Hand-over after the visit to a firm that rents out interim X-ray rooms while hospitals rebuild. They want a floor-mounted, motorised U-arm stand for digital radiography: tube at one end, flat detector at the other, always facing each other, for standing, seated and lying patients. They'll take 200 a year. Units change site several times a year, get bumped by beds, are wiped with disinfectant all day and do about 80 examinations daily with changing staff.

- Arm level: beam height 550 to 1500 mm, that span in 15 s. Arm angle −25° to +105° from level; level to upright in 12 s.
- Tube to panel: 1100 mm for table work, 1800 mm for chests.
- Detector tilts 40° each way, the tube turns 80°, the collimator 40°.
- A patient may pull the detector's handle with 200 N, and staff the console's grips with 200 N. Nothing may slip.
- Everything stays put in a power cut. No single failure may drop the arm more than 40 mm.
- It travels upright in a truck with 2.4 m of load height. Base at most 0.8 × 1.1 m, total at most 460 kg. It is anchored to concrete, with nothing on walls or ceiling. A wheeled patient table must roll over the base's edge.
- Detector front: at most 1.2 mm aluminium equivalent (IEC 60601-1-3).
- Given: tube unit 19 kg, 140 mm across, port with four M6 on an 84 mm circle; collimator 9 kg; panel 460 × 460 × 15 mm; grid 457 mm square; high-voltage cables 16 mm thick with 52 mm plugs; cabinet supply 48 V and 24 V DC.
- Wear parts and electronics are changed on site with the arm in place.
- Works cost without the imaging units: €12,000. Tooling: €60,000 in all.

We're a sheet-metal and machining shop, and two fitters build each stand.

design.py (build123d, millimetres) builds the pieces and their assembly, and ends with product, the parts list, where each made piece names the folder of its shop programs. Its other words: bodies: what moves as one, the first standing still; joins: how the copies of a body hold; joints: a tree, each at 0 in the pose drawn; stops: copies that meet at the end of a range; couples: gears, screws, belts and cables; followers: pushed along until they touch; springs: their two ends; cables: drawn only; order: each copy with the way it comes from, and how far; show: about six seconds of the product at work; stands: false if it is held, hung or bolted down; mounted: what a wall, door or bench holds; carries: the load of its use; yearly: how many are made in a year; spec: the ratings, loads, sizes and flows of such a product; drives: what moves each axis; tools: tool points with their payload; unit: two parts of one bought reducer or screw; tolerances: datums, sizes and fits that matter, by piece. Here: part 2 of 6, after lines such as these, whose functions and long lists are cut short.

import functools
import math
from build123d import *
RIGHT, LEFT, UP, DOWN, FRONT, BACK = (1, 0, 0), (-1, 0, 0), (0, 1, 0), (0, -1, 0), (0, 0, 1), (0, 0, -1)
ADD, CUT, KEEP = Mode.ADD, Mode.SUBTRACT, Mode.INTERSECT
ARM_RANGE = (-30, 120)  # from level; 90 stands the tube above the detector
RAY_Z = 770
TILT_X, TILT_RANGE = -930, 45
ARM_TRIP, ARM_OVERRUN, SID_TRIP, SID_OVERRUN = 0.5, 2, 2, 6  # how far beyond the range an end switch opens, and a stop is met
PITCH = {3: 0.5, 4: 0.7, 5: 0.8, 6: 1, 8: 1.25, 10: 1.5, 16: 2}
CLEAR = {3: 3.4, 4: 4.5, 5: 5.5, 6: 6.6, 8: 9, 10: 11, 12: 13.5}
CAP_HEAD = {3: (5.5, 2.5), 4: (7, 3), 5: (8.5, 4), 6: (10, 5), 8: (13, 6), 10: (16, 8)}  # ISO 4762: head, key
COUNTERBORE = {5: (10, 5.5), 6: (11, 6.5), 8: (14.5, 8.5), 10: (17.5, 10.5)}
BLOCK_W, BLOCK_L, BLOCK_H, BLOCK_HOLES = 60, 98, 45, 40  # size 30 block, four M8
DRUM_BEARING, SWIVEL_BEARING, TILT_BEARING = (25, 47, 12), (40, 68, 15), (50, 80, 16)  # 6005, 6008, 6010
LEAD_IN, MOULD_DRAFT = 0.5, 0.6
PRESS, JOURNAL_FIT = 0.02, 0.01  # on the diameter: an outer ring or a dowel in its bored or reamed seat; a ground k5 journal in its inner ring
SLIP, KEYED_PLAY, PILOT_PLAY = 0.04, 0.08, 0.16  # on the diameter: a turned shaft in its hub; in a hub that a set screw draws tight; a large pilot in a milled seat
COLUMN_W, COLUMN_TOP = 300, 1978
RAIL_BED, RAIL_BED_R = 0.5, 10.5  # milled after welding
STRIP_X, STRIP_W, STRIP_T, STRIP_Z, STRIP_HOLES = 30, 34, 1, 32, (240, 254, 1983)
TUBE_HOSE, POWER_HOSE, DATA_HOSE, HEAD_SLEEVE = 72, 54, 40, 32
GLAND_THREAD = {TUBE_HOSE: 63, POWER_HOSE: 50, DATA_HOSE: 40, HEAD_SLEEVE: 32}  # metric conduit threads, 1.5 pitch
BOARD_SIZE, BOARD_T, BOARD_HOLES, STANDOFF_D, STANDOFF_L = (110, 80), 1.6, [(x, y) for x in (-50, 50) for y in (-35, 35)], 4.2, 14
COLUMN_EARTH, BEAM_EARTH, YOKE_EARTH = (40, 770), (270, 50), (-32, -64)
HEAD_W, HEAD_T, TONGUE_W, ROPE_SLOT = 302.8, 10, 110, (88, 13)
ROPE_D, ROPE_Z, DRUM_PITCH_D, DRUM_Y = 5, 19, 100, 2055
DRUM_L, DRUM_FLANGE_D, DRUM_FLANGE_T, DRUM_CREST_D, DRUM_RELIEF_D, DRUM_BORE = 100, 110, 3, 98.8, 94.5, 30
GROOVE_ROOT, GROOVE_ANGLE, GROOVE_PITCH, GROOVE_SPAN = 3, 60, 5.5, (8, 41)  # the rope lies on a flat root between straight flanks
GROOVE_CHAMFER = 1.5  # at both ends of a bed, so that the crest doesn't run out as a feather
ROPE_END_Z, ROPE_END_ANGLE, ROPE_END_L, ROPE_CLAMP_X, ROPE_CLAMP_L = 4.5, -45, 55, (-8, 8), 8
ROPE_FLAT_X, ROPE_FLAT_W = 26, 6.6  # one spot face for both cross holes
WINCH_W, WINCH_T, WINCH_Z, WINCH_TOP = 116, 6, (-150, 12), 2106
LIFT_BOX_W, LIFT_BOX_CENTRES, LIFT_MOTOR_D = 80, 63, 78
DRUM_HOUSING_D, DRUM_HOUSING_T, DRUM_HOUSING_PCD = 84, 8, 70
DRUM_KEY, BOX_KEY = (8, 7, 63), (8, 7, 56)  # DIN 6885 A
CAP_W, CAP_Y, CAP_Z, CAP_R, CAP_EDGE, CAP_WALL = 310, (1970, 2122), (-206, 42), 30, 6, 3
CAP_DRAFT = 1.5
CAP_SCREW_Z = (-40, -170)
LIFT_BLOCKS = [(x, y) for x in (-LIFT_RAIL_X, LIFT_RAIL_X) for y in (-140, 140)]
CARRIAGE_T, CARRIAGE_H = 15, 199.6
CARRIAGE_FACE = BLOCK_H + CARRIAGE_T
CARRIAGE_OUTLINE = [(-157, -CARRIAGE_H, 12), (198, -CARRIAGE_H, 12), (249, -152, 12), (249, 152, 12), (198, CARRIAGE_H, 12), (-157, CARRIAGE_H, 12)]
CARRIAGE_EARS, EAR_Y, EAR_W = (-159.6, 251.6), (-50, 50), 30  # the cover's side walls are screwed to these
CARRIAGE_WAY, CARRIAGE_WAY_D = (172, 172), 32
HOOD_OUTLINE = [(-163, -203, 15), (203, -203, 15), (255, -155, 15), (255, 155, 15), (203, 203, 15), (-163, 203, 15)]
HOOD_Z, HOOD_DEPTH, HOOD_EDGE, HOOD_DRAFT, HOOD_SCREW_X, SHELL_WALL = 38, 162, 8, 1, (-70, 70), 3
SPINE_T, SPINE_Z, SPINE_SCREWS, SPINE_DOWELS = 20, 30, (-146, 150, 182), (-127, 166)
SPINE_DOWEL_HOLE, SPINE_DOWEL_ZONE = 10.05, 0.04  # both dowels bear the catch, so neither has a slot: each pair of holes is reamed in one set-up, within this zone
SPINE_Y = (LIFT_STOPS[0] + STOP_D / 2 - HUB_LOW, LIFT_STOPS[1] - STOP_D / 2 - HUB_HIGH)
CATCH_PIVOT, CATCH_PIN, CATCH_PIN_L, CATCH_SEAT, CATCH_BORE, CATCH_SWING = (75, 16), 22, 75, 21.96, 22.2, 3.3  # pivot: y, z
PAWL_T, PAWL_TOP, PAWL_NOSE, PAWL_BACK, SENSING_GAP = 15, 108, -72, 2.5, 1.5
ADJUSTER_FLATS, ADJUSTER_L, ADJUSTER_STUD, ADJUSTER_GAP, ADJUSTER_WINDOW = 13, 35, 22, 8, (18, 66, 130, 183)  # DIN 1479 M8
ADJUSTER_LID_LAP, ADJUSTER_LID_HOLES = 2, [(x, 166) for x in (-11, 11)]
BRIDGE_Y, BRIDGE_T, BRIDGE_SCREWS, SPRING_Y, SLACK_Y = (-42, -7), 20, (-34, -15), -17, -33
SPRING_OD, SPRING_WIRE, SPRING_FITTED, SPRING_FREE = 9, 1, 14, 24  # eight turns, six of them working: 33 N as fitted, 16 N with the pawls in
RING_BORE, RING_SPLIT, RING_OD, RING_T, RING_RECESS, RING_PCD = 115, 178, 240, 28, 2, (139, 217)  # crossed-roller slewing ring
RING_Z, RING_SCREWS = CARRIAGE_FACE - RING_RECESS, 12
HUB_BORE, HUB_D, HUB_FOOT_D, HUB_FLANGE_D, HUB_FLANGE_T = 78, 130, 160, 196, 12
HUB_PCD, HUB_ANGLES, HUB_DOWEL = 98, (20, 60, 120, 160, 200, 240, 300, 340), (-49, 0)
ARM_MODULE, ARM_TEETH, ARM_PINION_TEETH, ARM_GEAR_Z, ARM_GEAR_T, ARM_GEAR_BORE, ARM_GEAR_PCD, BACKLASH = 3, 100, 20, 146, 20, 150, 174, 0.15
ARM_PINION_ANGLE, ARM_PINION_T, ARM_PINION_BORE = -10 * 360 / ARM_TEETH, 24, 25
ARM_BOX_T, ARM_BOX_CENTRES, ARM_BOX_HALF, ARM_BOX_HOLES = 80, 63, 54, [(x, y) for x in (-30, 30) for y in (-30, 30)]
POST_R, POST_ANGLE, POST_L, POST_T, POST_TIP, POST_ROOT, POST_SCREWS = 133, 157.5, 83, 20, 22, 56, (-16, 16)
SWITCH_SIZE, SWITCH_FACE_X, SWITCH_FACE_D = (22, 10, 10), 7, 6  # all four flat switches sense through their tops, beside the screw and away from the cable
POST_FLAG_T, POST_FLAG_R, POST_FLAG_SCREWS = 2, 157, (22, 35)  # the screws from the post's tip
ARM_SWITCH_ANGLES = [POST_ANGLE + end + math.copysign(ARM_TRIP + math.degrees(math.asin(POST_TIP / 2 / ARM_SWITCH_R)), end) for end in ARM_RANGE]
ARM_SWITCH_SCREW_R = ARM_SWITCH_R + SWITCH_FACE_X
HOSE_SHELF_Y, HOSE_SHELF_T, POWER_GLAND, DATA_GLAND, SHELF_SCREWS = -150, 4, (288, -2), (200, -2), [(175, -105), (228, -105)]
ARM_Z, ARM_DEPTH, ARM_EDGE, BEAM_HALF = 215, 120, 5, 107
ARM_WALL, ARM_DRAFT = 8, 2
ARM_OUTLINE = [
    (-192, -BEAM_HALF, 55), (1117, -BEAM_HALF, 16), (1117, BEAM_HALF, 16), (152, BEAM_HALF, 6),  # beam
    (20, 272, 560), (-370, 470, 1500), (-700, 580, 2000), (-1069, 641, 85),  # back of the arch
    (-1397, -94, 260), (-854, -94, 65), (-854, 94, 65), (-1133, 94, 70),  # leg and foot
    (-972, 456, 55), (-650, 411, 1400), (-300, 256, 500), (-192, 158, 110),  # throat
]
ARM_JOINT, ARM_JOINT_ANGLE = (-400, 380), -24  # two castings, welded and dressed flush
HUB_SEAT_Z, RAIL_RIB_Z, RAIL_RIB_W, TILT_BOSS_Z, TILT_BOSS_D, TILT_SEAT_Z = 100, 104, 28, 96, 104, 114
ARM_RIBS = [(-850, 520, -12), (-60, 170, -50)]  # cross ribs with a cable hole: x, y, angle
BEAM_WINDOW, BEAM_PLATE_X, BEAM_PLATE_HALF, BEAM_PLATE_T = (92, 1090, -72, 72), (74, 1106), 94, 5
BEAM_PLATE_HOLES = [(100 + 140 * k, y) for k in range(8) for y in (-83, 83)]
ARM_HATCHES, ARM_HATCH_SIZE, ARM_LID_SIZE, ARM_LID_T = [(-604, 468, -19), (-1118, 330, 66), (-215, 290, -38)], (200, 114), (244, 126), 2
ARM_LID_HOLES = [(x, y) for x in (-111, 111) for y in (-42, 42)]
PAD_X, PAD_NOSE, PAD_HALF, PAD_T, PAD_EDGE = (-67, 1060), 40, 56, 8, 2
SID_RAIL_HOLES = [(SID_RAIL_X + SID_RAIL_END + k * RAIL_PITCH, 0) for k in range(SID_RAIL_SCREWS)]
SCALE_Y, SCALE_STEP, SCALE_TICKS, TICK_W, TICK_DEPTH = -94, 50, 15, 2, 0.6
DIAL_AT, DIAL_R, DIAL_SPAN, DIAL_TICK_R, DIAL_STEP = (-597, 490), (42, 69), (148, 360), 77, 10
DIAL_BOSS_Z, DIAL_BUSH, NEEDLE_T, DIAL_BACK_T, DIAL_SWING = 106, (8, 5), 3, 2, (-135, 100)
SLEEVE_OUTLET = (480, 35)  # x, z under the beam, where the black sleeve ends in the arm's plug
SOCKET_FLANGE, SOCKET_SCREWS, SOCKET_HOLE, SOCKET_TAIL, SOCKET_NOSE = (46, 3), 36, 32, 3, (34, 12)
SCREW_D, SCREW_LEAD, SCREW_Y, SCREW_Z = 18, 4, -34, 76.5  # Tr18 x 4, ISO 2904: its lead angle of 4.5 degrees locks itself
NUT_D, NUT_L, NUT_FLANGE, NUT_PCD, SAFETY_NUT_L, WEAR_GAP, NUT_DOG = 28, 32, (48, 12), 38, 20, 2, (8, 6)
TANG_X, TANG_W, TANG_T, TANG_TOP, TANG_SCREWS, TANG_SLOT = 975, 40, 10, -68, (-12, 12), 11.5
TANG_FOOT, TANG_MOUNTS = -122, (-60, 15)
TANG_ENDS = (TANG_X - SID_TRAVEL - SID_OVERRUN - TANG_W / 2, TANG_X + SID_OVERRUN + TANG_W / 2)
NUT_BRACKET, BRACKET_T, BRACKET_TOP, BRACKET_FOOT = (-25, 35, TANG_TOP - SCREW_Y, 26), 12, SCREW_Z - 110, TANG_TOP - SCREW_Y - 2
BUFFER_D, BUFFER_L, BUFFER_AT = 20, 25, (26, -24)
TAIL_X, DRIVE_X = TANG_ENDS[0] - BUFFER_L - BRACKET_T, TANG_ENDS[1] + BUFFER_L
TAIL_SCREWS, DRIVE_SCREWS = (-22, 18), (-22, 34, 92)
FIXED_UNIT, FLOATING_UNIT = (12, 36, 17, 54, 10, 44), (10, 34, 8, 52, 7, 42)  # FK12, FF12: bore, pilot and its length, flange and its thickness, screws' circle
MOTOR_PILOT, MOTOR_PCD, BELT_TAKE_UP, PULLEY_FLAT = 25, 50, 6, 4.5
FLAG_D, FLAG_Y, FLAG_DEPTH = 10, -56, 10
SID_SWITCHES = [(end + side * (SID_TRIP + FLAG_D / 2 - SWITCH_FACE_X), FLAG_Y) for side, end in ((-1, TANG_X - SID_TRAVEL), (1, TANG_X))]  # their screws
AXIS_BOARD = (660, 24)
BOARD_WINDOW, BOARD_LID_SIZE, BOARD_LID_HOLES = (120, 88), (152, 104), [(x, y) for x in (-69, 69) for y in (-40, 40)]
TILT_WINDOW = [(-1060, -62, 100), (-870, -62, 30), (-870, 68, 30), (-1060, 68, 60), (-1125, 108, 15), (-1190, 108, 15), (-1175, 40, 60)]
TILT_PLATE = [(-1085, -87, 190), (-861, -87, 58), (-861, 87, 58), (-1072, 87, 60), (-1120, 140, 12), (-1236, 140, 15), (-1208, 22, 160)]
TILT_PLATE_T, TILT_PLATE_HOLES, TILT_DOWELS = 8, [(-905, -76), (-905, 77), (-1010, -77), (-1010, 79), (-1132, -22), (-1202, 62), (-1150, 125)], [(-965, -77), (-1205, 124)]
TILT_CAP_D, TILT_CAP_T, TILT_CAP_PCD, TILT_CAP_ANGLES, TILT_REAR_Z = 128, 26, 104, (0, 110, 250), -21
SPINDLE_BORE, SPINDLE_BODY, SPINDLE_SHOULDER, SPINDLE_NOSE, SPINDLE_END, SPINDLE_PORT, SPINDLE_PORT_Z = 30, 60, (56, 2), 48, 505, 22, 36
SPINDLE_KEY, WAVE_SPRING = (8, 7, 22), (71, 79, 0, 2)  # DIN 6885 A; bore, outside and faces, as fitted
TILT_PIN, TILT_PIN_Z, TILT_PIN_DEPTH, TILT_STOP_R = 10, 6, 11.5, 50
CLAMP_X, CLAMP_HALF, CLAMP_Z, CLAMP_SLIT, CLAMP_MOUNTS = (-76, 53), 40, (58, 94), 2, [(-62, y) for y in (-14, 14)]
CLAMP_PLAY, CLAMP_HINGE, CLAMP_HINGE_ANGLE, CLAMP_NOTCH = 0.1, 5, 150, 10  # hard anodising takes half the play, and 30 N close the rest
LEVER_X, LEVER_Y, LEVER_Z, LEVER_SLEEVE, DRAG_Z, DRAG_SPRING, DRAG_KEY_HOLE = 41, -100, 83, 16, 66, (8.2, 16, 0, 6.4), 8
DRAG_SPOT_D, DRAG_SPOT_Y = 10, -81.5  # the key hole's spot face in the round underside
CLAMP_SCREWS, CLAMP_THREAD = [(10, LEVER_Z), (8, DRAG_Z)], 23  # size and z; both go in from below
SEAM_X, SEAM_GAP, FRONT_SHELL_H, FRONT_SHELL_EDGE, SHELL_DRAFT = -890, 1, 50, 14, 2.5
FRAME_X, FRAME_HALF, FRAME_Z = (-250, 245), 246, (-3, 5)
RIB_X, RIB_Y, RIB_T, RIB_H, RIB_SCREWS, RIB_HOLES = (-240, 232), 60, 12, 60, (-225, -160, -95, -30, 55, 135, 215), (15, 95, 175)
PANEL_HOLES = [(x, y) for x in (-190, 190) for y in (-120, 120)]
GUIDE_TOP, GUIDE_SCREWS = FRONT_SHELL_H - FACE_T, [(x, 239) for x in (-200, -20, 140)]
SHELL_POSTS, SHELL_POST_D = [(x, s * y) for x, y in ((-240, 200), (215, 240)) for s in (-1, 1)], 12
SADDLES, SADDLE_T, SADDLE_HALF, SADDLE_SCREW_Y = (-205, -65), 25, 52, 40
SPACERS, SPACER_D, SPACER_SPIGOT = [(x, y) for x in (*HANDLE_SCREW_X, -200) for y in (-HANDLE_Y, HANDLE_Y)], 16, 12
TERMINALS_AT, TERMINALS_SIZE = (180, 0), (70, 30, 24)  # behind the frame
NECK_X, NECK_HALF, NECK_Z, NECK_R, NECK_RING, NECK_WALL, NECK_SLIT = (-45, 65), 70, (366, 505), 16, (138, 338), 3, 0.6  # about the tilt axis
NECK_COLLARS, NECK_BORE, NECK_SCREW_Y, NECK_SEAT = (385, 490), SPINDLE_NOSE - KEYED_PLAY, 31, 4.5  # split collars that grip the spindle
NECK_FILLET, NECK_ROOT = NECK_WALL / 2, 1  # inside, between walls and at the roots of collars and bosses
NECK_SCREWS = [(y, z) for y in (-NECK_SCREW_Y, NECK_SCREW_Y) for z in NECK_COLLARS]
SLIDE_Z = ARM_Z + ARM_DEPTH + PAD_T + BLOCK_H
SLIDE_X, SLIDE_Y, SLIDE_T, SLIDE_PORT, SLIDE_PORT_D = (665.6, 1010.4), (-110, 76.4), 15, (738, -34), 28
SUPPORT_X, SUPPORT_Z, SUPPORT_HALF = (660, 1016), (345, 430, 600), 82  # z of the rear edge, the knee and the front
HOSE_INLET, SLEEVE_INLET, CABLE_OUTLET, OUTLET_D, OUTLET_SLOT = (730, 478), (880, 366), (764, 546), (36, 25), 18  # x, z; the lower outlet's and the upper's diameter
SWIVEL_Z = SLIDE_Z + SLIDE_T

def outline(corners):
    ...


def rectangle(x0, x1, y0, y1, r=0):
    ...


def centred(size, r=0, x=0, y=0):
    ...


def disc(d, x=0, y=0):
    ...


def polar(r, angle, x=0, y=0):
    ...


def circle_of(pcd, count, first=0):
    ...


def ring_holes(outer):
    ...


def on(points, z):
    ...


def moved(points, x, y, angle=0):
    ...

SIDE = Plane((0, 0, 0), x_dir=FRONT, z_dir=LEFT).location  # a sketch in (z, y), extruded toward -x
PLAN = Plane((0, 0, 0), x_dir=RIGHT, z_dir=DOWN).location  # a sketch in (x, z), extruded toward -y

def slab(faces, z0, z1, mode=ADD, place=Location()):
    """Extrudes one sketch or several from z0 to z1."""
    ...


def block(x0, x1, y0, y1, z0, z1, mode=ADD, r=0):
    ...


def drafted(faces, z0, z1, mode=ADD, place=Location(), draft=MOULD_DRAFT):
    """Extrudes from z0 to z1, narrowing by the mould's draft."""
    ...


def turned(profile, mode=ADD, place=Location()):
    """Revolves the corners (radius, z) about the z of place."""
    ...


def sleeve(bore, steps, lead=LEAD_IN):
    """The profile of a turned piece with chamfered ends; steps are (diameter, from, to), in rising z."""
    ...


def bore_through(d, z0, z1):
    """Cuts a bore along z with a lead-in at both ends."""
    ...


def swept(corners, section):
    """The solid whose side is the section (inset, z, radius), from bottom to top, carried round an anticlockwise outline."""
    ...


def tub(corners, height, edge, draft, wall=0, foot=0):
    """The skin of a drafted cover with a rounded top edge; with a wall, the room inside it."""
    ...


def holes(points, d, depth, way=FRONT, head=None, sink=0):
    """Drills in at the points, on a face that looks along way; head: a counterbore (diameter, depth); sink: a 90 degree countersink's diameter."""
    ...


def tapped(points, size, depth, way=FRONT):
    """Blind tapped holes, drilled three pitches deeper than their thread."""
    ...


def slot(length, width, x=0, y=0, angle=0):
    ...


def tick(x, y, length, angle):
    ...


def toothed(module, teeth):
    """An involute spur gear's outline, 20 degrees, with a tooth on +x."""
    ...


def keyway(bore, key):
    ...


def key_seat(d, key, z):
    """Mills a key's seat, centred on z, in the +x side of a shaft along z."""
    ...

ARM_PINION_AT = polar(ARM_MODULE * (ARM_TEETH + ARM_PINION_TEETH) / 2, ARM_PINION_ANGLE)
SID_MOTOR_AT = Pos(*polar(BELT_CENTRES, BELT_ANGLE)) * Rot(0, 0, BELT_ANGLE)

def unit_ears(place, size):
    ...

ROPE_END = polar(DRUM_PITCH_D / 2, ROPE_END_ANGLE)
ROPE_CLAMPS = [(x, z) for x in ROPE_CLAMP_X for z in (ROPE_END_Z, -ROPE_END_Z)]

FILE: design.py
def wound(section, turns):
    """A section (radius, z), swept along a right-hand helix from the rope's end."""
    way = Edge.make_helix(GROOVE_PITCH, turns * GROOVE_PITCH, DRUM_PITCH_D / 2)
    return Pos(0, 0, ROPE_END_Z) * Rot(0, 0, ROPE_END_ANGLE) * Solid.sweep(Plane.XZ * section, Wire([way]), is_frenet=True)


def rope_bed():
    root, top = (DRUM_PITCH_D - ROPE_D) / 2, DRUM_CREST_D / 2 + 0.1
    mouth = GROOVE_ROOT / 2 + (top - root) * math.tan(math.radians(GROOVE_ANGLE / 2))
    groove = wound(outline([(root, -GROOVE_ROOT / 2), (top, -mouth), (top, mouth), (root, GROOVE_ROOT / 2)]), 1)
    with BuildPart() as part:
        slab(disc(DRUM_CREST_D) - disc(2 * DRUM_BORE), *GROOVE_SPAN)
        chamfer(part.edges().filter_by(GeomType.CIRCLE).group_by(SortBy.RADIUS)[-1], GROOVE_CHAMFER)
        for k in range(math.ceil(GROOVE_SPAN[1] / GROOVE_PITCH)):
            add(Pos(0, 0, k * GROOVE_PITCH) * groove, mode=CUT)
    return part.part


def drum_core():
    half, inside = DRUM_L / 2, DRUM_L / 2 - DRUM_FLANGE_T
    with BuildPart() as part:
        turned(sleeve(DRUM_BORE, [(DRUM_FLANGE_D, -half, -inside), (DRUM_RELIEF_D, -inside, inside), (DRUM_FLANGE_D, inside, half)]))
    return part.part


def rope_flat():
    return slot(2 * ROPE_END_Z + ROPE_FLAT_W, ROPE_FLAT_W, 0, ROPE_END[1])


def make_drum():
    """Two ropes wind outward from its middle, in a right-hand and a left-hand groove. The end of each lies in a cross hole under two set screws, which a key reaches from above."""
    half, core, bed, (x, y) = DRUM_L / 2, DRUM_RELIEF_D / 2, rope_bed(), ROPE_END
    with BuildPart() as part:
        add(drum_core())
        add([bed, bed.mirror(Plane.XY)])
        slab(keyway(DRUM_BORE, DRUM_KEY), -half, half, CUT)
        slab(rope_flat(), -ROPE_FLAT_X, -core, CUT, SIDE)
        holes([(ROPE_FLAT_X, y, z) for z in (ROPE_END_Z, -ROPE_END_Z)], ROPE_D + 0.5, ROPE_FLAT_X - x + ROPE_END_L, RIGHT)
        tapped([(u, -core, z) for u, z in ROPE_CLAMPS], 6, core + y + 2 * PITCH[6], DOWN)
        holes([(0, core, 0)], 6, core, UP, head=(7, 18))
    return part.part


BOX_KEY_Z = WINCH_W / 2 + 38


def make_drum_shaft():
    half, (journal, _, width) = WINCH_W / 2, DRUM_BEARING
    with BuildPart() as part:
        turned(sleeve(0, [(journal + JOURNAL_FIT, -half - width - 1, -half), (DRUM_BORE - SLIP, -half, half), (journal - SLIP, half, half + LIFT_BOX_W - 4)], 1))
        key_seat(DRUM_BORE, DRUM_KEY, 0)
        key_seat(journal, BOX_KEY, BOX_KEY_Z)
        tapped([(0, 0, half + LIFT_BOX_W - 4)], 8, 16)
    return part.part


def make_drum_housing():
    seat, width = DRUM_BEARING[1] - PRESS, DRUM_BEARING[2]
    with BuildPart() as part:
        turned([(seat / 2 + LEAD_IN, 0), (DRUM_HOUSING_D / 2, 0), (DRUM_HOUSING_D / 2, DRUM_HOUSING_T), (29, DRUM_HOUSING_T), (29, 17), (28, 18), (20, 18), (20, width), (seat / 2, width), (seat / 2, LEAD_IN)])
        holes(on(circle_of(DRUM_HOUSING_PCD, 4, 45), DRUM_HOUSING_T), CLEAR[5], DRUM_HOUSING_T)
    return part.part


CAP_SCREW_Y = COLUMN_TOP + HEAD_T / 2 - CAP_Y[0]
CAP_SCREW_X = CAP_W / 2 - (CAP_SCREW_Y - 3.8) * math.tan(math.radians(CAP_DRAFT))


def cap_body(wall=0, foot=0):
    inset = wall + foot * math.tan(math.radians(CAP_DRAFT))
    with BuildPart() as part:
        drafted(rectangle(inset - CAP_W / 2, CAP_W / 2 - inset, CAP_Z[0] + inset, CAP_Z[1] - inset), -foot, wall + CAP_Y[0] - CAP_Y[1], ADD, PLAN, CAP_DRAFT)
        fillet(part.edges().filter_by(Axis.Z).group_by(Axis.Y)[-1], CAP_R - wall)
        fillet([e for f in part.faces() if abs(f.normal_at().Z) > 0.99 for e in f.edges() if e.center().Y > 1], CAP_EDGE - wall)
    return part.part


def make_cap():
    with BuildPart() as part:
        add(cap_body())
        add(cap_body(CAP_WALL, -1), mode=CUT)
        holes([(CAP_W / 2, CAP_SCREW_Y, z) for z in CAP_SCREW_Z], CLEAR[4], CAP_W, RIGHT)
    return part.part


# ---- Lift carriage
def block_holes(blocks):
    return [(x + u, y + v) for x, y in blocks for u in (-BLOCK_HOLES / 2, BLOCK_HOLES / 2) for v in (-BLOCK_HOLES / 2, BLOCK_HOLES / 2)]


def post_gap(d, other, r):
    """The angle between two pins on a circle of radius r that touch."""
    return 2 * math.degrees(math.asin((d + other) / 4 / r))


ARM_ENDS = [end + math.copysign(ARM_OVERRUN, end) for end in ARM_RANGE]
ARM_STOPS = [polar(POST_R, POST_ANGLE + end + math.copysign(math.degrees(math.asin((POST_TIP + CAP_HEAD[10][0]) / 2 / POST_R)), end)) for end in ARM_ENDS]
POST_HOLES = moved([(POST_R, y) for y in POST_SCREWS], 0, 0, POST_ANGLE)


def make_carriage_plate():
    with BuildPart() as part:
        slab(outline(CARRIAGE_OUTLINE), 0, CARRIAGE_T)
        slab([rectangle(*CARRIAGE_EARS, y - EAR_W / 2, y + EAR_W / 2, 2) for y in EAR_Y], 0, CARRIAGE_T)
        slab(disc(RING_SPLIT + 4), 0, CARRIAGE_T, CUT)
        slab(disc(RING_OD + PILOT_PLAY), CARRIAGE_T - RING_RECESS, CARRIAGE_T, CUT)
        holes(on(block_holes(LIFT_BLOCKS) + [(0, y) for y in SPINE_SCREWS], CARRIAGE_T), CLEAR[8], CARRIAGE_T, head=COUNTERBORE[8])
        holes(on(ring_holes(True), CARRIAGE_T), CLEAR[8], CARRIAGE_T)
        holes([(0, y, CARRIAGE_T) for y in SPINE_DOWELS], SPINE_DOWEL_HOLE, CARRIAGE_T)
        holes(on(moved(ARM_BOX_HOLES, *ARM_PINION_AT), CARRIAGE_T), 8, CARRIAGE_T)
        holes(on(ARM_STOPS, CARRIAGE_T), 10, CARRIAGE_T)
        holes(on(SHELF_SCREWS, CARRIAGE_T), 6, CARRIAGE_T)
        holes(on([polar(ARM_SWITCH_SCREW_R, a) for a in ARM_SWITCH_ANGLES] + ADJUSTER_LID_HOLES, CARRIAGE_T), 4, CARRIAGE_T)
        slab(disc(CARRIAGE_WAY_D, *CARRIAGE_WAY), 0, CARRIAGE_T, CUT)
        slab([rectangle(*(side * x for x in ADJUSTER_WINDOW[:2]), *ADJUSTER_WINDOW[2:], 8) for side in (-1, 1)], 0, CARRIAGE_T, CUT)
        for x, way in zip(CARRIAGE_EARS, (LEFT, RIGHT)):
            tapped([(x, y, CARRIAGE_T / 2) for y in EAR_Y], 4, 10, way)
        for side, way in ((1, UP), (-1, DOWN)):
            tapped([(x, side * CARRIAGE_H, CARRIAGE_T / 2) for x in HOOD_SCREW_X], 4, 10, way)
    return part.part


def make_adjuster_lid():
    """Closes the two windows, and keeps fingers from the gear."""
    (_, half, low, high), lap = ADJUSTER_WINDOW, ADJUSTER_LID_LAP
    with BuildPart() as part:
        block(-half - lap, half + lap, low - lap, high + lap, 0, ARM_LID_T, r=10)
        holes(on(ADJUSTER_LID_HOLES, ARM_LID_T), CLEAR[4], ARM_LID_T)
    return part.part


def make_spine():
    """Passes between the strips: meets the lift stops and carries the fall catch."""
    (low, high), (y, z) = SPINE_Y, CATCH_PIVOT
    with BuildPart() as part:
        lugs = [(12, high, 2), (12, y + 34, 8), (2, y + 18, 8), (2, y - 18, 8), (12, y - 34, 8)]
        notch = [(12, BRIDGE_Y[1] + 26, 6), (SPINE_Z, BRIDGE_Y[1] + 8, 6), (SPINE_Z, BRIDGE_Y[0] - 8, 6), (12, BRIDGE_Y[0] - 26, 6)]
        slab(outline([(BLOCK_H, low), (BLOCK_H, high), *lugs, *notch, (12, low, 2)]), -SPINE_T / 2, SPINE_T / 2, ADD, SIDE)
        holes([(SPINE_T / 2, y, z)], CATCH_SEAT, SPINE_T, RIGHT)
        tapped([(0, y, BLOCK_H) for y in SPINE_SCREWS], 8, 14)
        holes([(0, y, BLOCK_H) for y in SPINE_DOWELS], 10 - PRESS, 16)
        holes([(0, SLACK_Y, BLOCK_H)], 8, BLOCK_H - SPINE_Z)
    return part.part


def make_pawl():
    """The rope's pull holds it off the column; when the rope goes slack its nose falls into a ladder slot."""
    (y, z), heel = CATCH_PIVOT, BRIDGE_Y[0] - 3
    swing = math.radians(CATCH_SWING)
    heel_z = z + ((y - heel) * math.sin(swing) - z + RAIL_BED) / math.cos(swing)  # the heel meets the column at the end of the swing
    with BuildPart() as part:
        front = [(PAWL_BACK, PAWL_NOSE), (SPINE_Z, PAWL_NOSE, 6), (SPINE_Z, y, 10), (27, PAWL_TOP, 2)]
        back = [(PAWL_BACK, PAWL_TOP, 1), (PAWL_BACK, y - 10, 20), (heel_z, heel), (heel_z + 1, PAWL_NOSE + 10, 3), (PAWL_BACK, PAWL_NOSE + 5)]
        slab(outline(front + back), -PAWL_T / 2, PAWL_T / 2, ADD, SIDE)
        holes([(PAWL_T / 2, y, z)], CATCH_BORE, PAWL_T, RIGHT)
        holes([(PAWL_T / 2, v, SPINE_Z - BRIDGE_T / 2) for v in BRIDGE_SCREWS], CLEAR[6], PAWL_T, RIGHT)
        tapped([(0, PAWL_TOP, ROPE_Z)], 8, 16, UP)
    return part.part


def make_catch_bridge():
    half = STRIP_X - PAWL_T / 2
    with BuildPart() as part:
        block(-half, half, *BRIDGE_Y, SPINE_Z - BRIDGE_T, SPINE_Z)
        holes([(0, SPRING_Y, SPINE_Z)], SPRING_OD + 1.5, SPRING_FITTED)
        holes([(0, SLACK_Y, SPINE_Z)], 11, SENSING_GAP)  # the slack switch's target
        for side, way in ((1, RIGHT), (-1, LEFT)):
            tapped([(side * half, y, SPINE_Z - BRIDGE_T / 2) for y in BRIDGE_SCREWS], 6, 12, way)
    return part.part


def make_catch_pin():
    """Quenched and tempered, so that it bends before it breaks."""
    with BuildPart() as part:
        turned(sleeve(0, [(CATCH_PIN, 0, CATCH_PIN_L)], 1))
    return part.part


def make_catch_bush():
    with BuildPart() as part:
        turned(sleeve(CATCH_BORE, [(27, 0, STRIP_X - (PAWL_T + SPINE_T) / 2 - 0.2)], 0.3))
    return part.part


def make_catch_spring():
    with BuildPart() as part:
        slab(disc(SPRING_OD), 0, SPRING_FITTED)
        slab(disc(SPRING_OD - 2 * SPRING_WIRE), 0, SPRING_FITTED, CUT)
    return part.part


HUB_HOLES = [polar(HUB_PCD / 2, a) for a in HUB_ANGLES]


def make_hub():
    """Joins the slewing ring to the arm, and carries its gear."""
    foot, flange, nose = RING_Z + RING_T, ARM_GEAR_Z - HUB_FLANGE_T, ARM_Z + HUB_SEAT_Z
    with BuildPart() as part:
        turned(sleeve(HUB_BORE, [(RING_BORE - 0.03, foot - 6, foot), (HUB_FOOT_D, foot, flange), (HUB_FLANGE_D, flange, ARM_GEAR_Z), (ARM_GEAR_BORE - PILOT_PLAY, ARM_GEAR_Z, ARM_GEAR_Z + ARM_GEAR_T - 2), (HUB_D - PILOT_PLAY, ARM_GEAR_Z + ARM_GEAR_T - 2, nose)], 1))
        tapped(on(ring_holes(False), foot), 8, 20, BACK)
        holes(on(circle_of(ARM_GEAR_PCD, 8, 22.5), ARM_GEAR_Z), 8, HUB_FLANGE_T)
        tapped(on(HUB_HOLES, nose), 10, 24)
        holes(on([HUB_DOWEL], nose), 8 - PRESS, 14)
    return part.part


def gear_windows():
    return [disc(36, *p) for p in circle_of(232, 8, POST_ANGLE + 22.5)]


def make_arm_gear():
    with BuildPart() as part:
        slab(toothed(ARM_MODULE, ARM_TEETH), 0, ARM_GEAR_T)
        bore_through(ARM_GEAR_BORE, 0, ARM_GEAR_T)
        slab(gear_windows(), 0, ARM_GEAR_T, CUT)
        holes(on(circle_of(ARM_GEAR_PCD, 8, 22.5), ARM_GEAR_T), CLEAR[8], ARM_GEAR_T)
        holes(on(POST_HOLES, ARM_GEAR_T), CLEAR[10], ARM_GEAR_T)
    return part.part


def make_arm_pinion():
    with BuildPart() as part:
        slab(toothed(ARM_MODULE, ARM_PINION_TEETH), 0, ARM_PINION_T)
        bore_through(ARM_PINION_BORE, 0, ARM_PINION_T)
        slab(keyway(ARM_PINION_BORE, BOX_KEY), 0, ARM_PINION_T, CUT)
    return part.part


def make_stop_post():
    """Reaches back from the arm's gear: it carries the end switches' flag, and its tip meets two screw heads if they fail."""
    side = [(0, POST_TIP / 2, 1), (16, POST_TIP / 2, 10), (POST_L - 30, POST_ROOT / 2, 10), (POST_L, POST_ROOT / 2)]
    with BuildPart() as part:
        slab(outline(side + [(z, -y, *r) for z, y, *r in side[::-1]]), -POST_T / 2, POST_T / 2, ADD, SIDE)
        tapped([(0, y, POST_L) for y in POST_SCREWS], 10, 18)
        tapped([(POST_T / 2, 0, z) for z in POST_FLAG_SCREWS], 4, 10, RIGHT)
    return part.part


def make_rotation_flag():
    """A folded angle on the stop post; its toe comes over the top of each end switch."""
    t, back, tip, top = POST_FLAG_T, POST_T / 2, POST_FLAG_R - POST_R, POST_FLAG_SCREWS[-1] + 7
    sole = CARRIAGE_FACE + SWITCH_SIZE[2] + SENSING_GAP - (ARM_GEAR_Z - POST_L)
    with BuildPart() as part:
        slab(outline([(back, top), (back, sole, 2 * t), (tip, sole), (tip, sole + t), (back + t, sole + t, t), (back + t, top)]), -POST_TIP / 2, POST_TIP / 2, ADD, PLAN)
        holes([(back + t, 0, z) for z in POST_FLAG_SCREWS], CLEAR[4], t, RIGHT)
    return part.part


HOOD_SCREW_Z = BLOCK_H + CARRIAGE_T / 2 - HOOD_Z
HOOD_SCREW_INSET = (HOOD_SCREW_Z - 3.8) * math.tan(math.radians(HOOD_DRAFT))


def hood_screws(side):
    """Where the heads bear on one half of the cover, and the way that the wall looks there."""
    left, right, top = HOOD_OUTLINE[0][0] + HOOD_SCREW_INSET, HOOD_OUTLINE[2][0] - HOOD_SCREW_INSET, HOOD_OUTLINE[-1][1] - HOOD_SCREW_INSET
    return [((x, side * top, HOOD_SCREW_Z), (0, side, 0)) for x in HOOD_SCREW_X] + [((x, side * EAR_Y[1], HOOD_SCREW_Z), way) for x, way in ((left, LEFT), (right, RIGHT))]


def hood_body(wall=0, foot=0):
    return tub(HOOD_OUTLINE, HOOD_DEPTH, HOOD_EDGE, HOOD_DRAFT, wall, foot)


def make_upper_cover():
    """The carriage's cover parts behind the beam, so that it comes off with the arm in place."""
    with BuildPart() as part:
        add(hood_body())
        add(hood_body(SHELL_WALL, -1), mode=CUT)
        slab(disc(HUB_D + 6), HOOD_DEPTH - 10, HOOD_DEPTH, CUT)
        split(bisect_by=Plane((0, SEAM_GAP / 2, 0), z_dir=UP), keep=Keep.TOP)
        for place, way in hood_screws(1):
            holes([Vector(place) + Vector(way) * 0.1], CLEAR[4], 6, way)
    return part.part


def make_lower_cover():
    with BuildPart() as part:
        add(make_upper_cover())
        mirror(about=Plane.XZ, mode=Mode.REPLACE)
    return part.part


def make_hose_shelf():
    """A folded angle on the back of the carriage plate, for the two hoses' glands."""
    y, t = HOSE_SHELF_Y, HOSE_SHELF_T
    with BuildPart() as part:
        slab(outline([(-45, y - t), (BLOCK_H, y - t, 2 * t + 1), (BLOCK_H, y + 58), (BLOCK_H - t, y + 58), (BLOCK_H - t, y, t + 1), (-45, y)]), -162, -322, ADD, SIDE)
        block(240, 330, y - t, 0, 34, BLOCK_H, CUT)  # clears the carriage cover
        slab([disc(GLAND_THREAD[hose] + 0.5, *p) for hose, p in ((POWER_HOSE, POWER_GLAND), (DATA_HOSE, DATA_GLAND))], -y, t - y, CUT, PLAN)
        holes(on(SHELF_SCREWS, BLOCK_H), CLEAR[6], t)
    return part.part


# ---- Arm
ARM_SPLIT = Pos(*ARM_JOINT) * Rot(0, 0, ARM_JOINT_ANGLE)
ARM_HALVES = {"arch": [(0, 600), (-1500, 600), (-1500, -1200), (0, -1200)], "beam": [(0, 600), (0, -600), (1800, -600), (1800, 600)]}


@functools.cache
def arm_skin():
    """Arch and beam as one body, drafted from a parting near its rear face."""
    return swept(ARM_OUTLINE, [(ARM_EDGE + 1, 0), (0.2, 0, ARM_EDGE), (0, ARM_WALL), (ARM_DRAFT, ARM_DEPTH, ARM_EDGE), (ARM_EDGE + ARM_DRAFT + 1, ARM_DEPTH)])


def clamp_pad():
    return centred((32, 56), 10, TILT_X + CLAMP_MOUNTS[0][0])

@functools.cache
def arm_room():
    """The core: the arm's inside, less the rail's rib, the bosses and the cross ribs."""
    side, back, front = ARM_WALL + 1, ARM_WALL, ARM_DEPTH - ARM_WALL
    with BuildPart() as part:
        add(swept(ARM_OUTLINE, [(side + 5, back), (side, back, 4), (side, front, 4), (side + 5, front)]))
        block(0, DRIVE_X - 2, -RAIL_RIB_W / 2, RAIL_RIB_W / 2, RAIL_RIB_Z, ARM_DEPTH, CUT, r=10)
        slab(disc(HUB_D + 16), HUB_SEAT_Z, ARM_DEPTH, CUT)
        slab(disc(TILT_BOSS_D, TILT_X), TILT_BOSS_Z, ARM_DEPTH, CUT)
        slab(disc(24, *DIAL_AT), DIAL_BOSS_Z, ARM_DEPTH, CUT)
        slab(clamp_pad(), CLAMP_Z[1], ARM_DEPTH, CUT)
        for x, y, angle in ARM_RIBS:
            web = centred((ARM_DEPTH + 20, 340), 0, ARM_DEPTH / 2) - centred((64, 84), 25, ARM_DEPTH / 2)
            slab(web, -3.5, 3.5, CUT, Pos(x, y) * Rot(0, 0, angle) * SIDE)
    return part.part


def hatch_places(half):
    return [Pos(x, y) * Rot(0, 0, angle) for x, y, angle in ARM_HATCHES if (x < ARM_JOINT[0]) == (half == "arch")]


def hatch_holes(half):
    return [(place * Pos(*p)).position for place in hatch_places(half) for p in ARM_LID_HOLES]


def arm_windows(half):
    """The openings in the rear wall, through which the core is held."""
    return [outline(TILT_WINDOW) if half == "arch" else rectangle(*BEAM_WINDOW, 15)] + [place * centred(ARM_HATCH_SIZE, 20) for place in hatch_places(half)]


# The tang's slot, as a side-and-face cutter leaves it; it runs on past the buffers
SLOT_CUTTER, SLOT_Y = 80, -BEAM_HALF - 14
SLOT_RUN = math.sqrt((SLOT_CUTTER / 2) ** 2 - (ARM_WALL + 1 - BEAM_HALF - SLOT_Y) ** 2)
SLOT_X = (TANG_ENDS[0] - 8 + SLOT_RUN, TANG_ENDS[1] + 8 - SLOT_RUN)
DRIVE_DOWEL = (DRIVE_X + BRACKET_T / 2, 0)
ARM_LEAN = ARM_DRAFT / (ARM_DEPTH - ARM_WALL)
SOCKET_SEAT = Plane((SLEEVE_OUTLET[0], (SLEEVE_OUTLET[1] - ARM_WALL) * ARM_LEAN - BEAM_HALF, SLEEVE_OUTLET[1]), x_dir=RIGHT, z_dir=(0, -1, ARM_LEAN))  # square to the drafted underside
SOCKET_HOLES = [(x * SOCKET_SCREWS / 2, y * SOCKET_SCREWS / 2) for x in (-1, 1) for y in (-1, 1)]


def scale_ticks():
    """One each 50 mm from SID 1100 to 1800, read at the left edge of the tube support."""
    return [(SUPPORT_X[0] - SCALE_STEP * k, SCALE_Y, 8 if k % 2 else 14, 90) for k in range(SCALE_TICKS)]


def dial_ticks():
    return [(*polar(DIAL_TICK_R, a, *DIAL_AT), 7 if a % 30 else 12, a) for a in range(150, DIAL_SPAN[1] + 1, DIAL_STEP)]


def dial_window():
    (inner, outer), (first, last) = DIAL_R, DIAL_SPAN
    edges = [Edge.make_three_point_arc(*(polar(r, a) for a in (first, (first + last) / 2, last))) for r in DIAL_R]
    face = Face(Wire(edges + [Edge.make_line(polar(inner, a), polar(outer, a)) for a in DIAL_SPAN]))
    face = face.fillet_2d(5.5, face.vertices())
    return Pos(*DIAL_AT) * (face if face.normal_at().Z > 0 else -face)


def index_groove():
    """The mark that the tilt scale is read against, cast into the arch's tip."""
    tip = ARM_OUTLINE[9][0] - ARM_DRAFT
    return Solid.make_loft([Pos(0, 0, z) * outline([(tip - deep, 0), (tip + 3, -3 - deep), (tip + 3, 3 + deep)]).outer_wire() for z, deep in ((70, 0.2), (ARM_DEPTH, 1.6))], ruled=True)


def make_beam():
    with BuildPart() as part:
        add(arm_skin())
        add(arm_room(), mode=CUT)
        slab(ARM_SPLIT * outline(ARM_HALVES["beam"]), -1, ARM_DEPTH + 1, KEEP)
        slab(arm_windows("beam") + [disc(HUB_D)], 0, ARM_WALL, CUT)
        slab(slot(SLOT_X[1] - SLOT_X[0] + SLOT_CUTTER, SLOT_CUTTER, sum(SLOT_X) / 2, SLOT_Y), SCREW_Z - TANG_SLOT / 2, SCREW_Z + TANG_SLOT / 2, CUT)
        holes(on(HUB_HOLES, ARM_DEPTH), CLEAR[10], ARM_DEPTH - HUB_SEAT_Z, head=COUNTERBORE[10])
        holes(on([HUB_DOWEL], ARM_DEPTH), 8.05, ARM_DEPTH - HUB_SEAT_Z)
        holes(on([DRIVE_DOWEL], ARM_DEPTH), 6.05, ARM_WALL)
        holes(on(SID_RAIL_HOLES, ARM_DEPTH), 8, ARM_DEPTH - HUB_SEAT_Z)
        holes(on(BEAM_PLATE_HOLES, 0), 5, ARM_WALL, BACK)
        holes(hatch_holes("beam"), 4, ARM_WALL, BACK)
        holes([SOCKET_SEAT.origin], SOCKET_HOLE, ARM_WALL + 2, tuple(SOCKET_SEAT.z_dir))
        holes([SOCKET_SEAT.from_local_coords(p) for p in SOCKET_HOLES], 4, ARM_WALL + 2, tuple(SOCKET_SEAT.z_dir))
        slab([tick(*t) for t in scale_ticks()], ARM_DEPTH - TICK_DEPTH, ARM_DEPTH, CUT)
    return part.part


def make_arch():
    seat = TILT_BEARING[1] - PRESS
    with BuildPart() as part:
        add(arm_skin())
        add(arm_room(), mode=CUT)
        slab(ARM_SPLIT * outline(ARM_HALVES["arch"]), -1, ARM_DEPTH + 1, KEEP)
        slab(arm_windows("arch"), 0, ARM_WALL, CUT)
        add(index_groove(), mode=CUT)
        turned([(0, TILT_BOSS_Z), (seat / 2 + 1, TILT_BOSS_Z), (seat / 2, TILT_BOSS_Z + 1), (seat / 2, TILT_SEAT_Z), (seat / 2 - 5, TILT_SEAT_Z), (seat / 2 - 5, ARM_DEPTH), (0, ARM_DEPTH)], CUT, Pos(TILT_X, 0))
        slab(dial_window(), ARM_DEPTH - ARM_WALL, ARM_DEPTH, CUT)
        slab([tick(*t) for t in dial_ticks()], ARM_DEPTH - TICK_DEPTH, ARM_DEPTH, CUT)
        tapped(on([DIAL_AT], DIAL_BOSS_Z), 4, 8, BACK)
        holes(on(TILT_PLATE_HOLES, 0), 6, ARM_WALL, BACK)
        holes(on(TILT_DOWELS, 0), 6.05, ARM_WALL, BACK)
        holes(hatch_holes("arch"), 4, ARM_WALL, BACK)
        tapped(on(moved(CLAMP_MOUNTS, TILT_X, 0), CLAMP_Z[1]), 8, 17, BACK)
        holes([(TILT_X + LEVER_X, LEVER_Y, LEVER_Z)], LEVER_SLEEVE + 1, 40, DOWN)
        holes([(TILT_X + LEVER_X, LEVER_Y, DRAG_Z)], DRAG_KEY_HOLE, 40, DOWN, head=(DRAG_SPOT_D, DRAG_SPOT_Y - LEVER_Y))  # the drag is set through it
    return part.part


def make_arm_lid():
    with BuildPart() as part:
        slab(centred(ARM_LID_SIZE, 18), -ARM_LID_T, 0)
        holes(on(ARM_LID_HOLES, 0), CLEAR[4], ARM_LID_T)
    return part.part


def pad_outline():
    (x0, x1), nose = PAD_X, PAD_HALF - PAD_NOSE
    return outline([(x0, -nose, 8), (x0 + PAD_NOSE, -PAD_HALF, 8), (x1, -PAD_HALF, 8), (x1, PAD_HALF, 8), (x0 + PAD_NOSE, PAD_HALF, 8), (x0, nose, 8)])


def make_rail_pad():
    with BuildPart() as part:
        slab(pad_outline(), 0, PAD_T)
        chamfer(part.faces().sort_by(Axis.Z)[-1].edges(), PAD_EDGE)
        holes(on(SID_RAIL_HOLES, PAD_T), CLEAR[8], PAD_T)
    return part.part


def make_dial_back():
    with BuildPart() as part:
        slab(disc(2 * DIAL_R[1] + 8), -DIAL_BACK_T, 0)
        block(-80, 80, 33, 80, -DIAL_BACK_T, 0, CUT)
        holes([(0, 0, 0)], CLEAR[4], DIAL_BACK_T)
    return part.part


def make_dial_bush():
    with BuildPart() as part:
        turned(sleeve(CLEAR[4], [(DIAL_BUSH[0] - 0.1, 0, DIAL_BUSH[1])], 0.3))
    return part.part


def make_dial_needle():
    """Hangs plumb behind the window."""
    with BuildPart() as part:
        slab(outline([(-9, 9, 8), (-9, -30, 6), (-4, -38, 6), (-4, -DIAL_R[1] - 3, 2), (4, -DIAL_R[1] - 3, 2), (4, -38, 6), (9, -30, 6), (9, 9, 8)]), 0, NEEDLE_T)
        holes([(0, 0, NEEDLE_T)], DIAL_BUSH[0] + 0.2, NEEDLE_T)
    return part.part


# ---- SID drive
BRACKET_HOLES = [(x + BRACKET_T / 2, SCREW_Y + y) for x, screws in ((TAIL_X, TAIL_SCREWS), (DRIVE_X, DRIVE_SCREWS)) for y in screws]
NUT_HOLES = circle_of(NUT_PCD, 4, 45)
MOTOR_HOLES = circle_of(MOTOR_PCD, 4)


def make_beam_plate():
    """Closes the beam from behind; the SID drive is built on it, and the axis board has a window in it."""
    with BuildPart() as part:
        block(*BEAM_PLATE_X, -BEAM_PLATE_HALF, BEAM_PLATE_HALF, -BEAM_PLATE_T, 0, r=12)
        holes(on(BEAM_PLATE_HOLES, 0), CLEAR[5], BEAM_PLATE_T)
        holes(on(BRACKET_HOLES, 0), CLEAR[6], BEAM_PLATE_T)
        slab(centred(BOARD_WINDOW, 4, *AXIS_BOARD), -BEAM_PLATE_T, 0, CUT)
        holes(on([*SID_SWITCHES, BEAM_EARTH, *moved(BOARD_LID_HOLES, *AXIS_BOARD)], 0), 4, BEAM_PLATE_T)
    return part.part


def make_board_lid():
    """The axis board stands on it, and comes out with it."""
    with BuildPart() as part:
        slab(centred(BOARD_LID_SIZE, 8), -ARM_LID_T, 0)
        holes(on(BOARD_LID_HOLES, 0), CLEAR[4], ARM_LID_T)
        holes(on(BOARD_HOLES, 0), STANDOFF_D, ARM_LID_T)
    return part.part


def unit_holes(unit):
    return circle_of(unit[5], 4, 45)


def screw_bracket(face, unit, screws):
    """Stands on the beam plate and carries one of the lead screw's bearing units, and a buffer."""
    with BuildPart() as part:
        slab(face, 0, BRACKET_T)
        bore_through(unit[1] + SLIP, 0, BRACKET_T)
        holes(on(unit_holes(unit), BRACKET_T), 4, BRACKET_T)
        holes(on([BUFFER_AT], BRACKET_T), 6, BRACKET_T)
        tapped([(SCREW_Z, y, BRACKET_T / 2) for y in screws], 6, 14, RIGHT)
    return part.part


def make_tail_bracket():
    return screw_bracket(rectangle(NUT_BRACKET[0] - 1, SCREW_Z, BRACKET_FOOT, 30, 2), FLOATING_UNIT, TAIL_SCREWS)


def motor_slots():
    return [SID_MOTOR_AT * slot(d + BELT_TAKE_UP, d, *place) for d, place in [(MOTOR_PILOT + 0.2, (0, 0)), *((CLEAR[5], p) for p in MOTOR_HOLES)]]


def make_drive_bracket():
    """The motor slides in its slots to tension the belt; a dowel takes the screw's pull into the beam's front wall."""
    top = DRIVE_SCREWS[-1] + 12
    with BuildPart() as part:
        add(screw_bracket(outline([(BRACKET_TOP, BRACKET_FOOT, 2), (SCREW_Z, BRACKET_FOOT, 2), (SCREW_Z, top, 2), (5, top, 10), (BRACKET_TOP, 50, 10)]), FIXED_UNIT, DRIVE_SCREWS))
        slab(motor_slots(), 0, BRACKET_T, CUT)
        holes([(BRACKET_TOP, DRIVE_DOWEL[1] - SCREW_Y, BRACKET_T / 2)], 6 - PRESS, 15, LEFT)
    return part.part


def make_nut_bracket():
    """Joins the lead screw's nut to the tang; a pin in its back is the end switches' target."""
    half = TANG_W / 2
    with BuildPart() as part:
        block(*NUT_BRACKET, -half, half)
        bore_through(NUT_D + SLIP, -half, half)
        holes(on(NUT_HOLES, half), CLEAR[5], TANG_W)
        tapped([(0, NUT_BRACKET[2], z) for z in TANG_SCREWS], 5, 13, DOWN)
        holes([(NUT_BRACKET[1], FLAG_Y - SCREW_Y, 0)], FLAG_D - PRESS, FLAG_DEPTH, RIGHT)
    return part.part


def make_tang_plate():
    """Reaches back from the tube carriage's lower edge, under the beam; the sleeve's gland is screwed into it."""
    z, half, (x, gland) = ARM_Z + SCREW_Z, TANG_W / 2 + 2, (SLEEVE_INLET[0] - TANG_X, SLEEVE_INLET[1])
    with BuildPart() as part:
        corners = [(-half, z - 9, 4), (half, z - 9, 4), (TANG_MOUNTS[1] + 10, SWIVEL_Z + 1, 4), (x - 22, SWIVEL_Z + 1, 4), (x - 22, gland - 22, 10), (-half - 24, gland - 22, 20)]
        slab(outline(corners), -SLIDE_Y[0], -TANG_FOOT, ADD, PLAN)
        holes([(x, TANG_FOOT, gland)], GLAND_THREAD[HEAD_SLEEVE], SLIDE_Y[0] - TANG_FOOT, DOWN)
        holes([(x, TANG_FOOT, z) for x in TANG_SCREWS], CLEAR[5], SLIDE_Y[0] - TANG_FOOT, DOWN)
        holes([(x, TANG_FOOT, SLIDE_Z + SLIDE_T / 2) for x in TANG_MOUNTS], CLEAR[6], SLIDE_Y[0] - TANG_FOOT, DOWN)
    return part.part


def make_tang():
    """Stands in the beam's slot, between its plate and the nut's bracket."""
    with BuildPart() as part:
        block(-TANG_W / 2, TANG_W / 2, SLIDE_Y[0], TANG_TOP, -TANG_T / 2, TANG_T / 2)
        holes([(x, TANG_TOP, 0) for x in TANG_SCREWS], CLEAR[5], TANG_TOP - SLIDE_Y[0], UP)
    return part.part


# ---- Tilt
TILT_CAP_HOLES = [polar(TILT_CAP_PCD / 2, a) for a in TILT_CAP_ANGLES]
TILT_FRONT_Z = TILT_SEAT_Z - TILT_BEARING[2]
TILT_REAR_SEAT, TILT_SPRING_Z = TILT_BEARING[1] + 0.02, TILT_REAR_Z - WAVE_SPRING[3]  # G7: a wave spring slides the rear ring up to its work
TILT_STOPS = [polar(TILT_STOP_R, side * (TILT_RANGE + math.degrees(math.asin((TILT_PIN + CAP_HEAD[8][0]) / 2 / TILT_STOP_R)))) for side in (-1, 1)]
SADDLE_KEY_Z = [RAY_Z + x - ARM_Z for x in SADDLES]


def make_tilt_plate():
    """The rear bearing stands 3 mm in its bore, and so centres the cap; the heads of two screws in it end the tilt."""
    with BuildPart() as part:
        slab(outline(TILT_PLATE), -TILT_PLATE_T, 0)
        slab(disc(TILT_REAR_SEAT, TILT_X), -TILT_PLATE_T, 0, CUT)
        holes(on(TILT_PLATE_HOLES, 0), CLEAR[6], TILT_PLATE_T)
        holes(on(TILT_DOWELS, 0), 6 - PRESS, TILT_PLATE_T)
        holes(on(moved(TILT_CAP_HOLES, TILT_X, 0), 0), 5, TILT_PLATE_T)
        holes(on(moved(TILT_STOPS, TILT_X, 0), 0), 8, TILT_PLATE_T)
    return part.part


def make_tilt_cap():
    seat, face = TILT_REAR_SEAT / 2, -TILT_PLATE_T
    back, rim = face - TILT_CAP_T, TILT_CAP_D / 2
    with BuildPart() as part:
        turned([(0, back), (rim, back, 6), (rim, face), (seat + LEAD_IN, face), (seat, face - LEAD_IN), (seat, TILT_SPRING_Z), (seat - 5, TILT_SPRING_Z), (seat - 5, TILT_SPRING_Z - 3), (0, TILT_SPRING_Z - 3)])
        holes(on(TILT_CAP_HOLES, back), CLEAR[5], TILT_CAP_T, BACK, head=(10, 8))
        holes(on(TILT_STOPS, face), CLEAR[8], 6)  # for the tips of the stop screws
    return part.part


def make_tilt_spindle():
    """Hollow for the detector's cables, which enter by the port between the bearings."""
    journal, rear, (shoulder, step) = TILT_BEARING[0] + JOURNAL_FIT, TILT_REAR_Z + TILT_BEARING[2], SPINDLE_SHOULDER
    with BuildPart() as part:
        turned(sleeve(SPINDLE_BORE, [(journal, TILT_REAR_Z, rear), (shoulder, rear, rear + step), (SPINDLE_BODY, rear + step, TILT_FRONT_Z - step), (shoulder, TILT_FRONT_Z - step, TILT_FRONT_Z),
                                     (journal, TILT_FRONT_Z, ARM_DEPTH), (SPINDLE_NOSE - KEYED_PLAY, ARM_DEPTH, SPINDLE_END)], 1))
        for z in SADDLE_KEY_Z:
            key_seat(SPINDLE_NOSE, SPINDLE_KEY, z)
        holes([(0, SPINDLE_BODY / 2, SPINDLE_PORT_Z)], SPINDLE_PORT, SPINDLE_BODY / 2, UP)
        holes([(SPINDLE_BODY / 2, 0, TILT_PIN_Z)], TILT_PIN - PRESS, TILT_PIN_DEPTH, RIGHT)
    return part.part


def clamp_notches():
    x, y = polar(SPINDLE_BODY / 2 + CLAMP_HINGE + CLAMP_NOTCH / 2, CLAMP_HINGE_ANGLE)
    return [between((x, side * y), (x, side * (CLAMP_HALF + 2)), CLAMP_NOTCH) for side in (-1, 1)]


def make_tilt_clamp():
    """A slit collar round the spindle, screwed to the arch. Two notches leave each jaw on a thin hinge; the lever and the drag screw draw the jaws shut."""
    (rear, front), jaw = CLAMP_Z, CLAMP_HALF - CLAMP_SLIT / 2
    with BuildPart() as part:
        block(*CLAMP_X, -CLAMP_HALF, CLAMP_HALF, rear, front)
        bore_through(SPINDLE_BODY + CLAMP_PLAY, rear, front)
        block(0, CLAMP_X[1], -CLAMP_SLIT / 2, CLAMP_SLIT / 2, rear, front, CUT)
        slab(clamp_notches(), rear, front, CUT)
        holes(on(CLAMP_MOUNTS, rear), CLEAR[8], front - rear, BACK)
        for size, z in CLAMP_SCREWS:
            holes([(LEVER_X, -CLAMP_HALF, z)], CLEAR[size], jaw, DOWN)
            tapped([(LEVER_X, CLAMP_SLIT / 2, z)], size, CLAMP_THREAD, DOWN)
    return part.part


def make_lever_sleeve():
    with BuildPart() as part:
        turned(sleeve(CLEAR[10], [(LEVER_SLEEVE, 0, -LEVER_Y - CLAMP_HALF)]))
    return part.part


# ---- Detector
def neck_body(side, wall=0):
    """One half of the neck with its scale ring, about the tilt axis and drafted from the split; with a wall, the room inside it."""
    (ring, rear), (near, far) = NECK_RING, NECK_Z
    with BuildPart() as box:
        drafted(rectangle(near + wall, far - wall, wall - NECK_HALF, NECK_HALF - wall), -side * NECK_SLIT / 2, side * wall - NECK_X[side > 0], ADD, SIDE)
        fillet(box.edges().filter_by(Axis.Z).group_by(Axis.X)[-(side > 0)], NECK_R - wall)
        fillet([e for e in box.faces().sort_by(Axis.Z)[0].edges() if abs(e.center().X) > 1], 5 - wall)
        if wall:
            fillet([e for e in box.faces().sort_by(Axis.Z)[-1].edges() if abs(e.center().X) > 1], NECK_FILLET)
    with BuildPart() as scale_ring:
        slab(disc(ring - 2 * wall), rear - 5, far)
        drafted(rectangle(rear + wall, near + NECK_WALL - wall, -ring, ring), -side * NECK_SLIT / 2, -side * ring, KEEP, SIDE)
        if wall:
            fillet(scale_ring.edges().filter_by(GeomType.LINE, reverse=True), NECK_FILLET)
    return box.part + scale_ring.part


def neck_half(side, boss):
    roof = side * (NECK_WALL - 1) - NECK_X[side > 0]
    with BuildPart() as part:
        add(neck_body(side))
        add(neck_body(side, NECK_WALL), mode=CUT)
        drafted([centred((3.4, 2 * NECK_SCREW_Y), 0, z) for z in NECK_COLLARS] + [disc(boss, z, y) for y, z in NECK_SCREWS], roof, -side * NECK_SLIT / 2, ADD, SIDE)
        ceiling = part.faces().sort_by_distance((NECK_X[side > 0] - side * NECK_WALL, 0, sum(NECK_Z) / 2))[0]
        fillet([e for root in ceiling.inner_wires() for e in root.edges()], NECK_ROOT)
        slab(disc(NECK_BORE), NECK_RING[1], NECK_Z[1], CUT)
    return part.part


def neck_pins(side):
    """The screws' ways: wells for their heads in the front half, pilot holes in the back."""
    well, hole, seat = (9.8, CLEAR[4], NECK_SEAT) if side > 0 else (5.6, 3.2, 12)
    with BuildPart() as part:
        drafted([disc(well, z, y) for y, z in NECK_SCREWS], -NECK_X[side > 0], -side * seat, ADD, SIDE)
        slab([disc(hole, z, y) for y, z in NECK_SCREWS], -side * seat, -side * NECK_SLIT / 2, ADD, SIDE)
    return part.part


def make_neck_front():
    ring, rear = NECK_RING
    with BuildPart() as part:
        add(neck_half(1, 14.6))
        add(neck_pins(1), mode=CUT)
        slab([centred((6, 1.5), 0, x + 2, y) for x, y in (polar(ring / 2, a) for a in range(-TILT_RANGE, TILT_RANGE + 1, 5))], rear, rear + 14, CUT)  # the tilt scale
    return part.part


def make_neck_back():
    with BuildPart() as part:
        add(neck_half(-1, 9.5))
        add(neck_pins(-1), mode=CUT)
    return part.part


SADDLE_HOLES = [(x, y) for x in SADDLES for y in (-SADDLE_SCREW_Y, SADDLE_SCREW_Y)]
GUIDE_HOLES = [(x, s * y) for x, y in GUIDE_SCREWS for s in (-1, 1)]
RIB_MOUNTS = [(x, y) for x in RIB_SCREWS for y in (-RIB_Y, RIB_Y)]
SADDLE_FOOT = SEAM_X + FRAME_Z[0] - TILT_X


def make_saddle():
    """About the tilt axis; its foot, at +x, carries the detector's frame."""
    with BuildPart() as part:
        slab(outline([(SADDLE_FOOT, -SADDLE_HALF), (SADDLE_FOOT, SADDLE_HALF), (4, SADDLE_HALF, 10), (-36, 24, 22), (-36, -24, 22), (4, -SADDLE_HALF, 10)]), -SADDLE_T / 2, SADDLE_T / 2)
        bore_through(SPINDLE_NOSE, -SADDLE_T / 2, SADDLE_T / 2)
        slab(keyway(SPINDLE_NOSE, SPINDLE_KEY), -SADDLE_T / 2, SADDLE_T / 2, CUT)
        tapped([(SADDLE_FOOT, y, 0) for y in (-SADDLE_SCREW_Y, SADDLE_SCREW_Y)], 8, 20, RIGHT)
        holes([(-36, 0, 0)], 8, 14, LEFT)
    return part.part


def make_detector_frame():
    z0, z1 = FRAME_Z
    with BuildPart() as part:
        block(*FRAME_X, -FRAME_HALF - 2, FRAME_HALF + 2, z0, z1, r=20)
        slab([rectangle(x0, x1, s * 72, s * 180, 20) for x0, x1 in ((-165, -25), (15, 165)) for s in (-1, 1)] + [rectangle(5, 120, -40, 40, 20)], z0, z1, CUT)
        holes(on(SADDLE_HOLES, z1), CLEAR[8], z1 - z0, sink=17.9)
        holes(on(SPACERS + RIB_MOUNTS, z1), CLEAR[6], z1 - z0, sink=13.4)
        holes(on(PANEL_HOLES + GUIDE_HOLES + SHELL_POSTS, z1), CLEAR[4], z1 - z0)
        holes([(x, -y, z1) for x, y in unit_ears(TERMINALS_AT, TERMINALS_SIZE)], 4, z1 - z0)
    return part.part


def make_frame_rib():
    """Two stand behind the frame, so that a pull on the handle doesn't bend the panel."""
    with BuildPart() as part:
        block(*RIB_X, -RIB_T / 2, RIB_T / 2, -RIB_H, 0)
        holes([(x, RIB_T / 2, -RIB_H / 2) for x in RIB_HOLES], 24, RIB_T, UP)
        tapped([(x, 0, 0) for x in RIB_SCREWS], 6, 14)
    return part.part
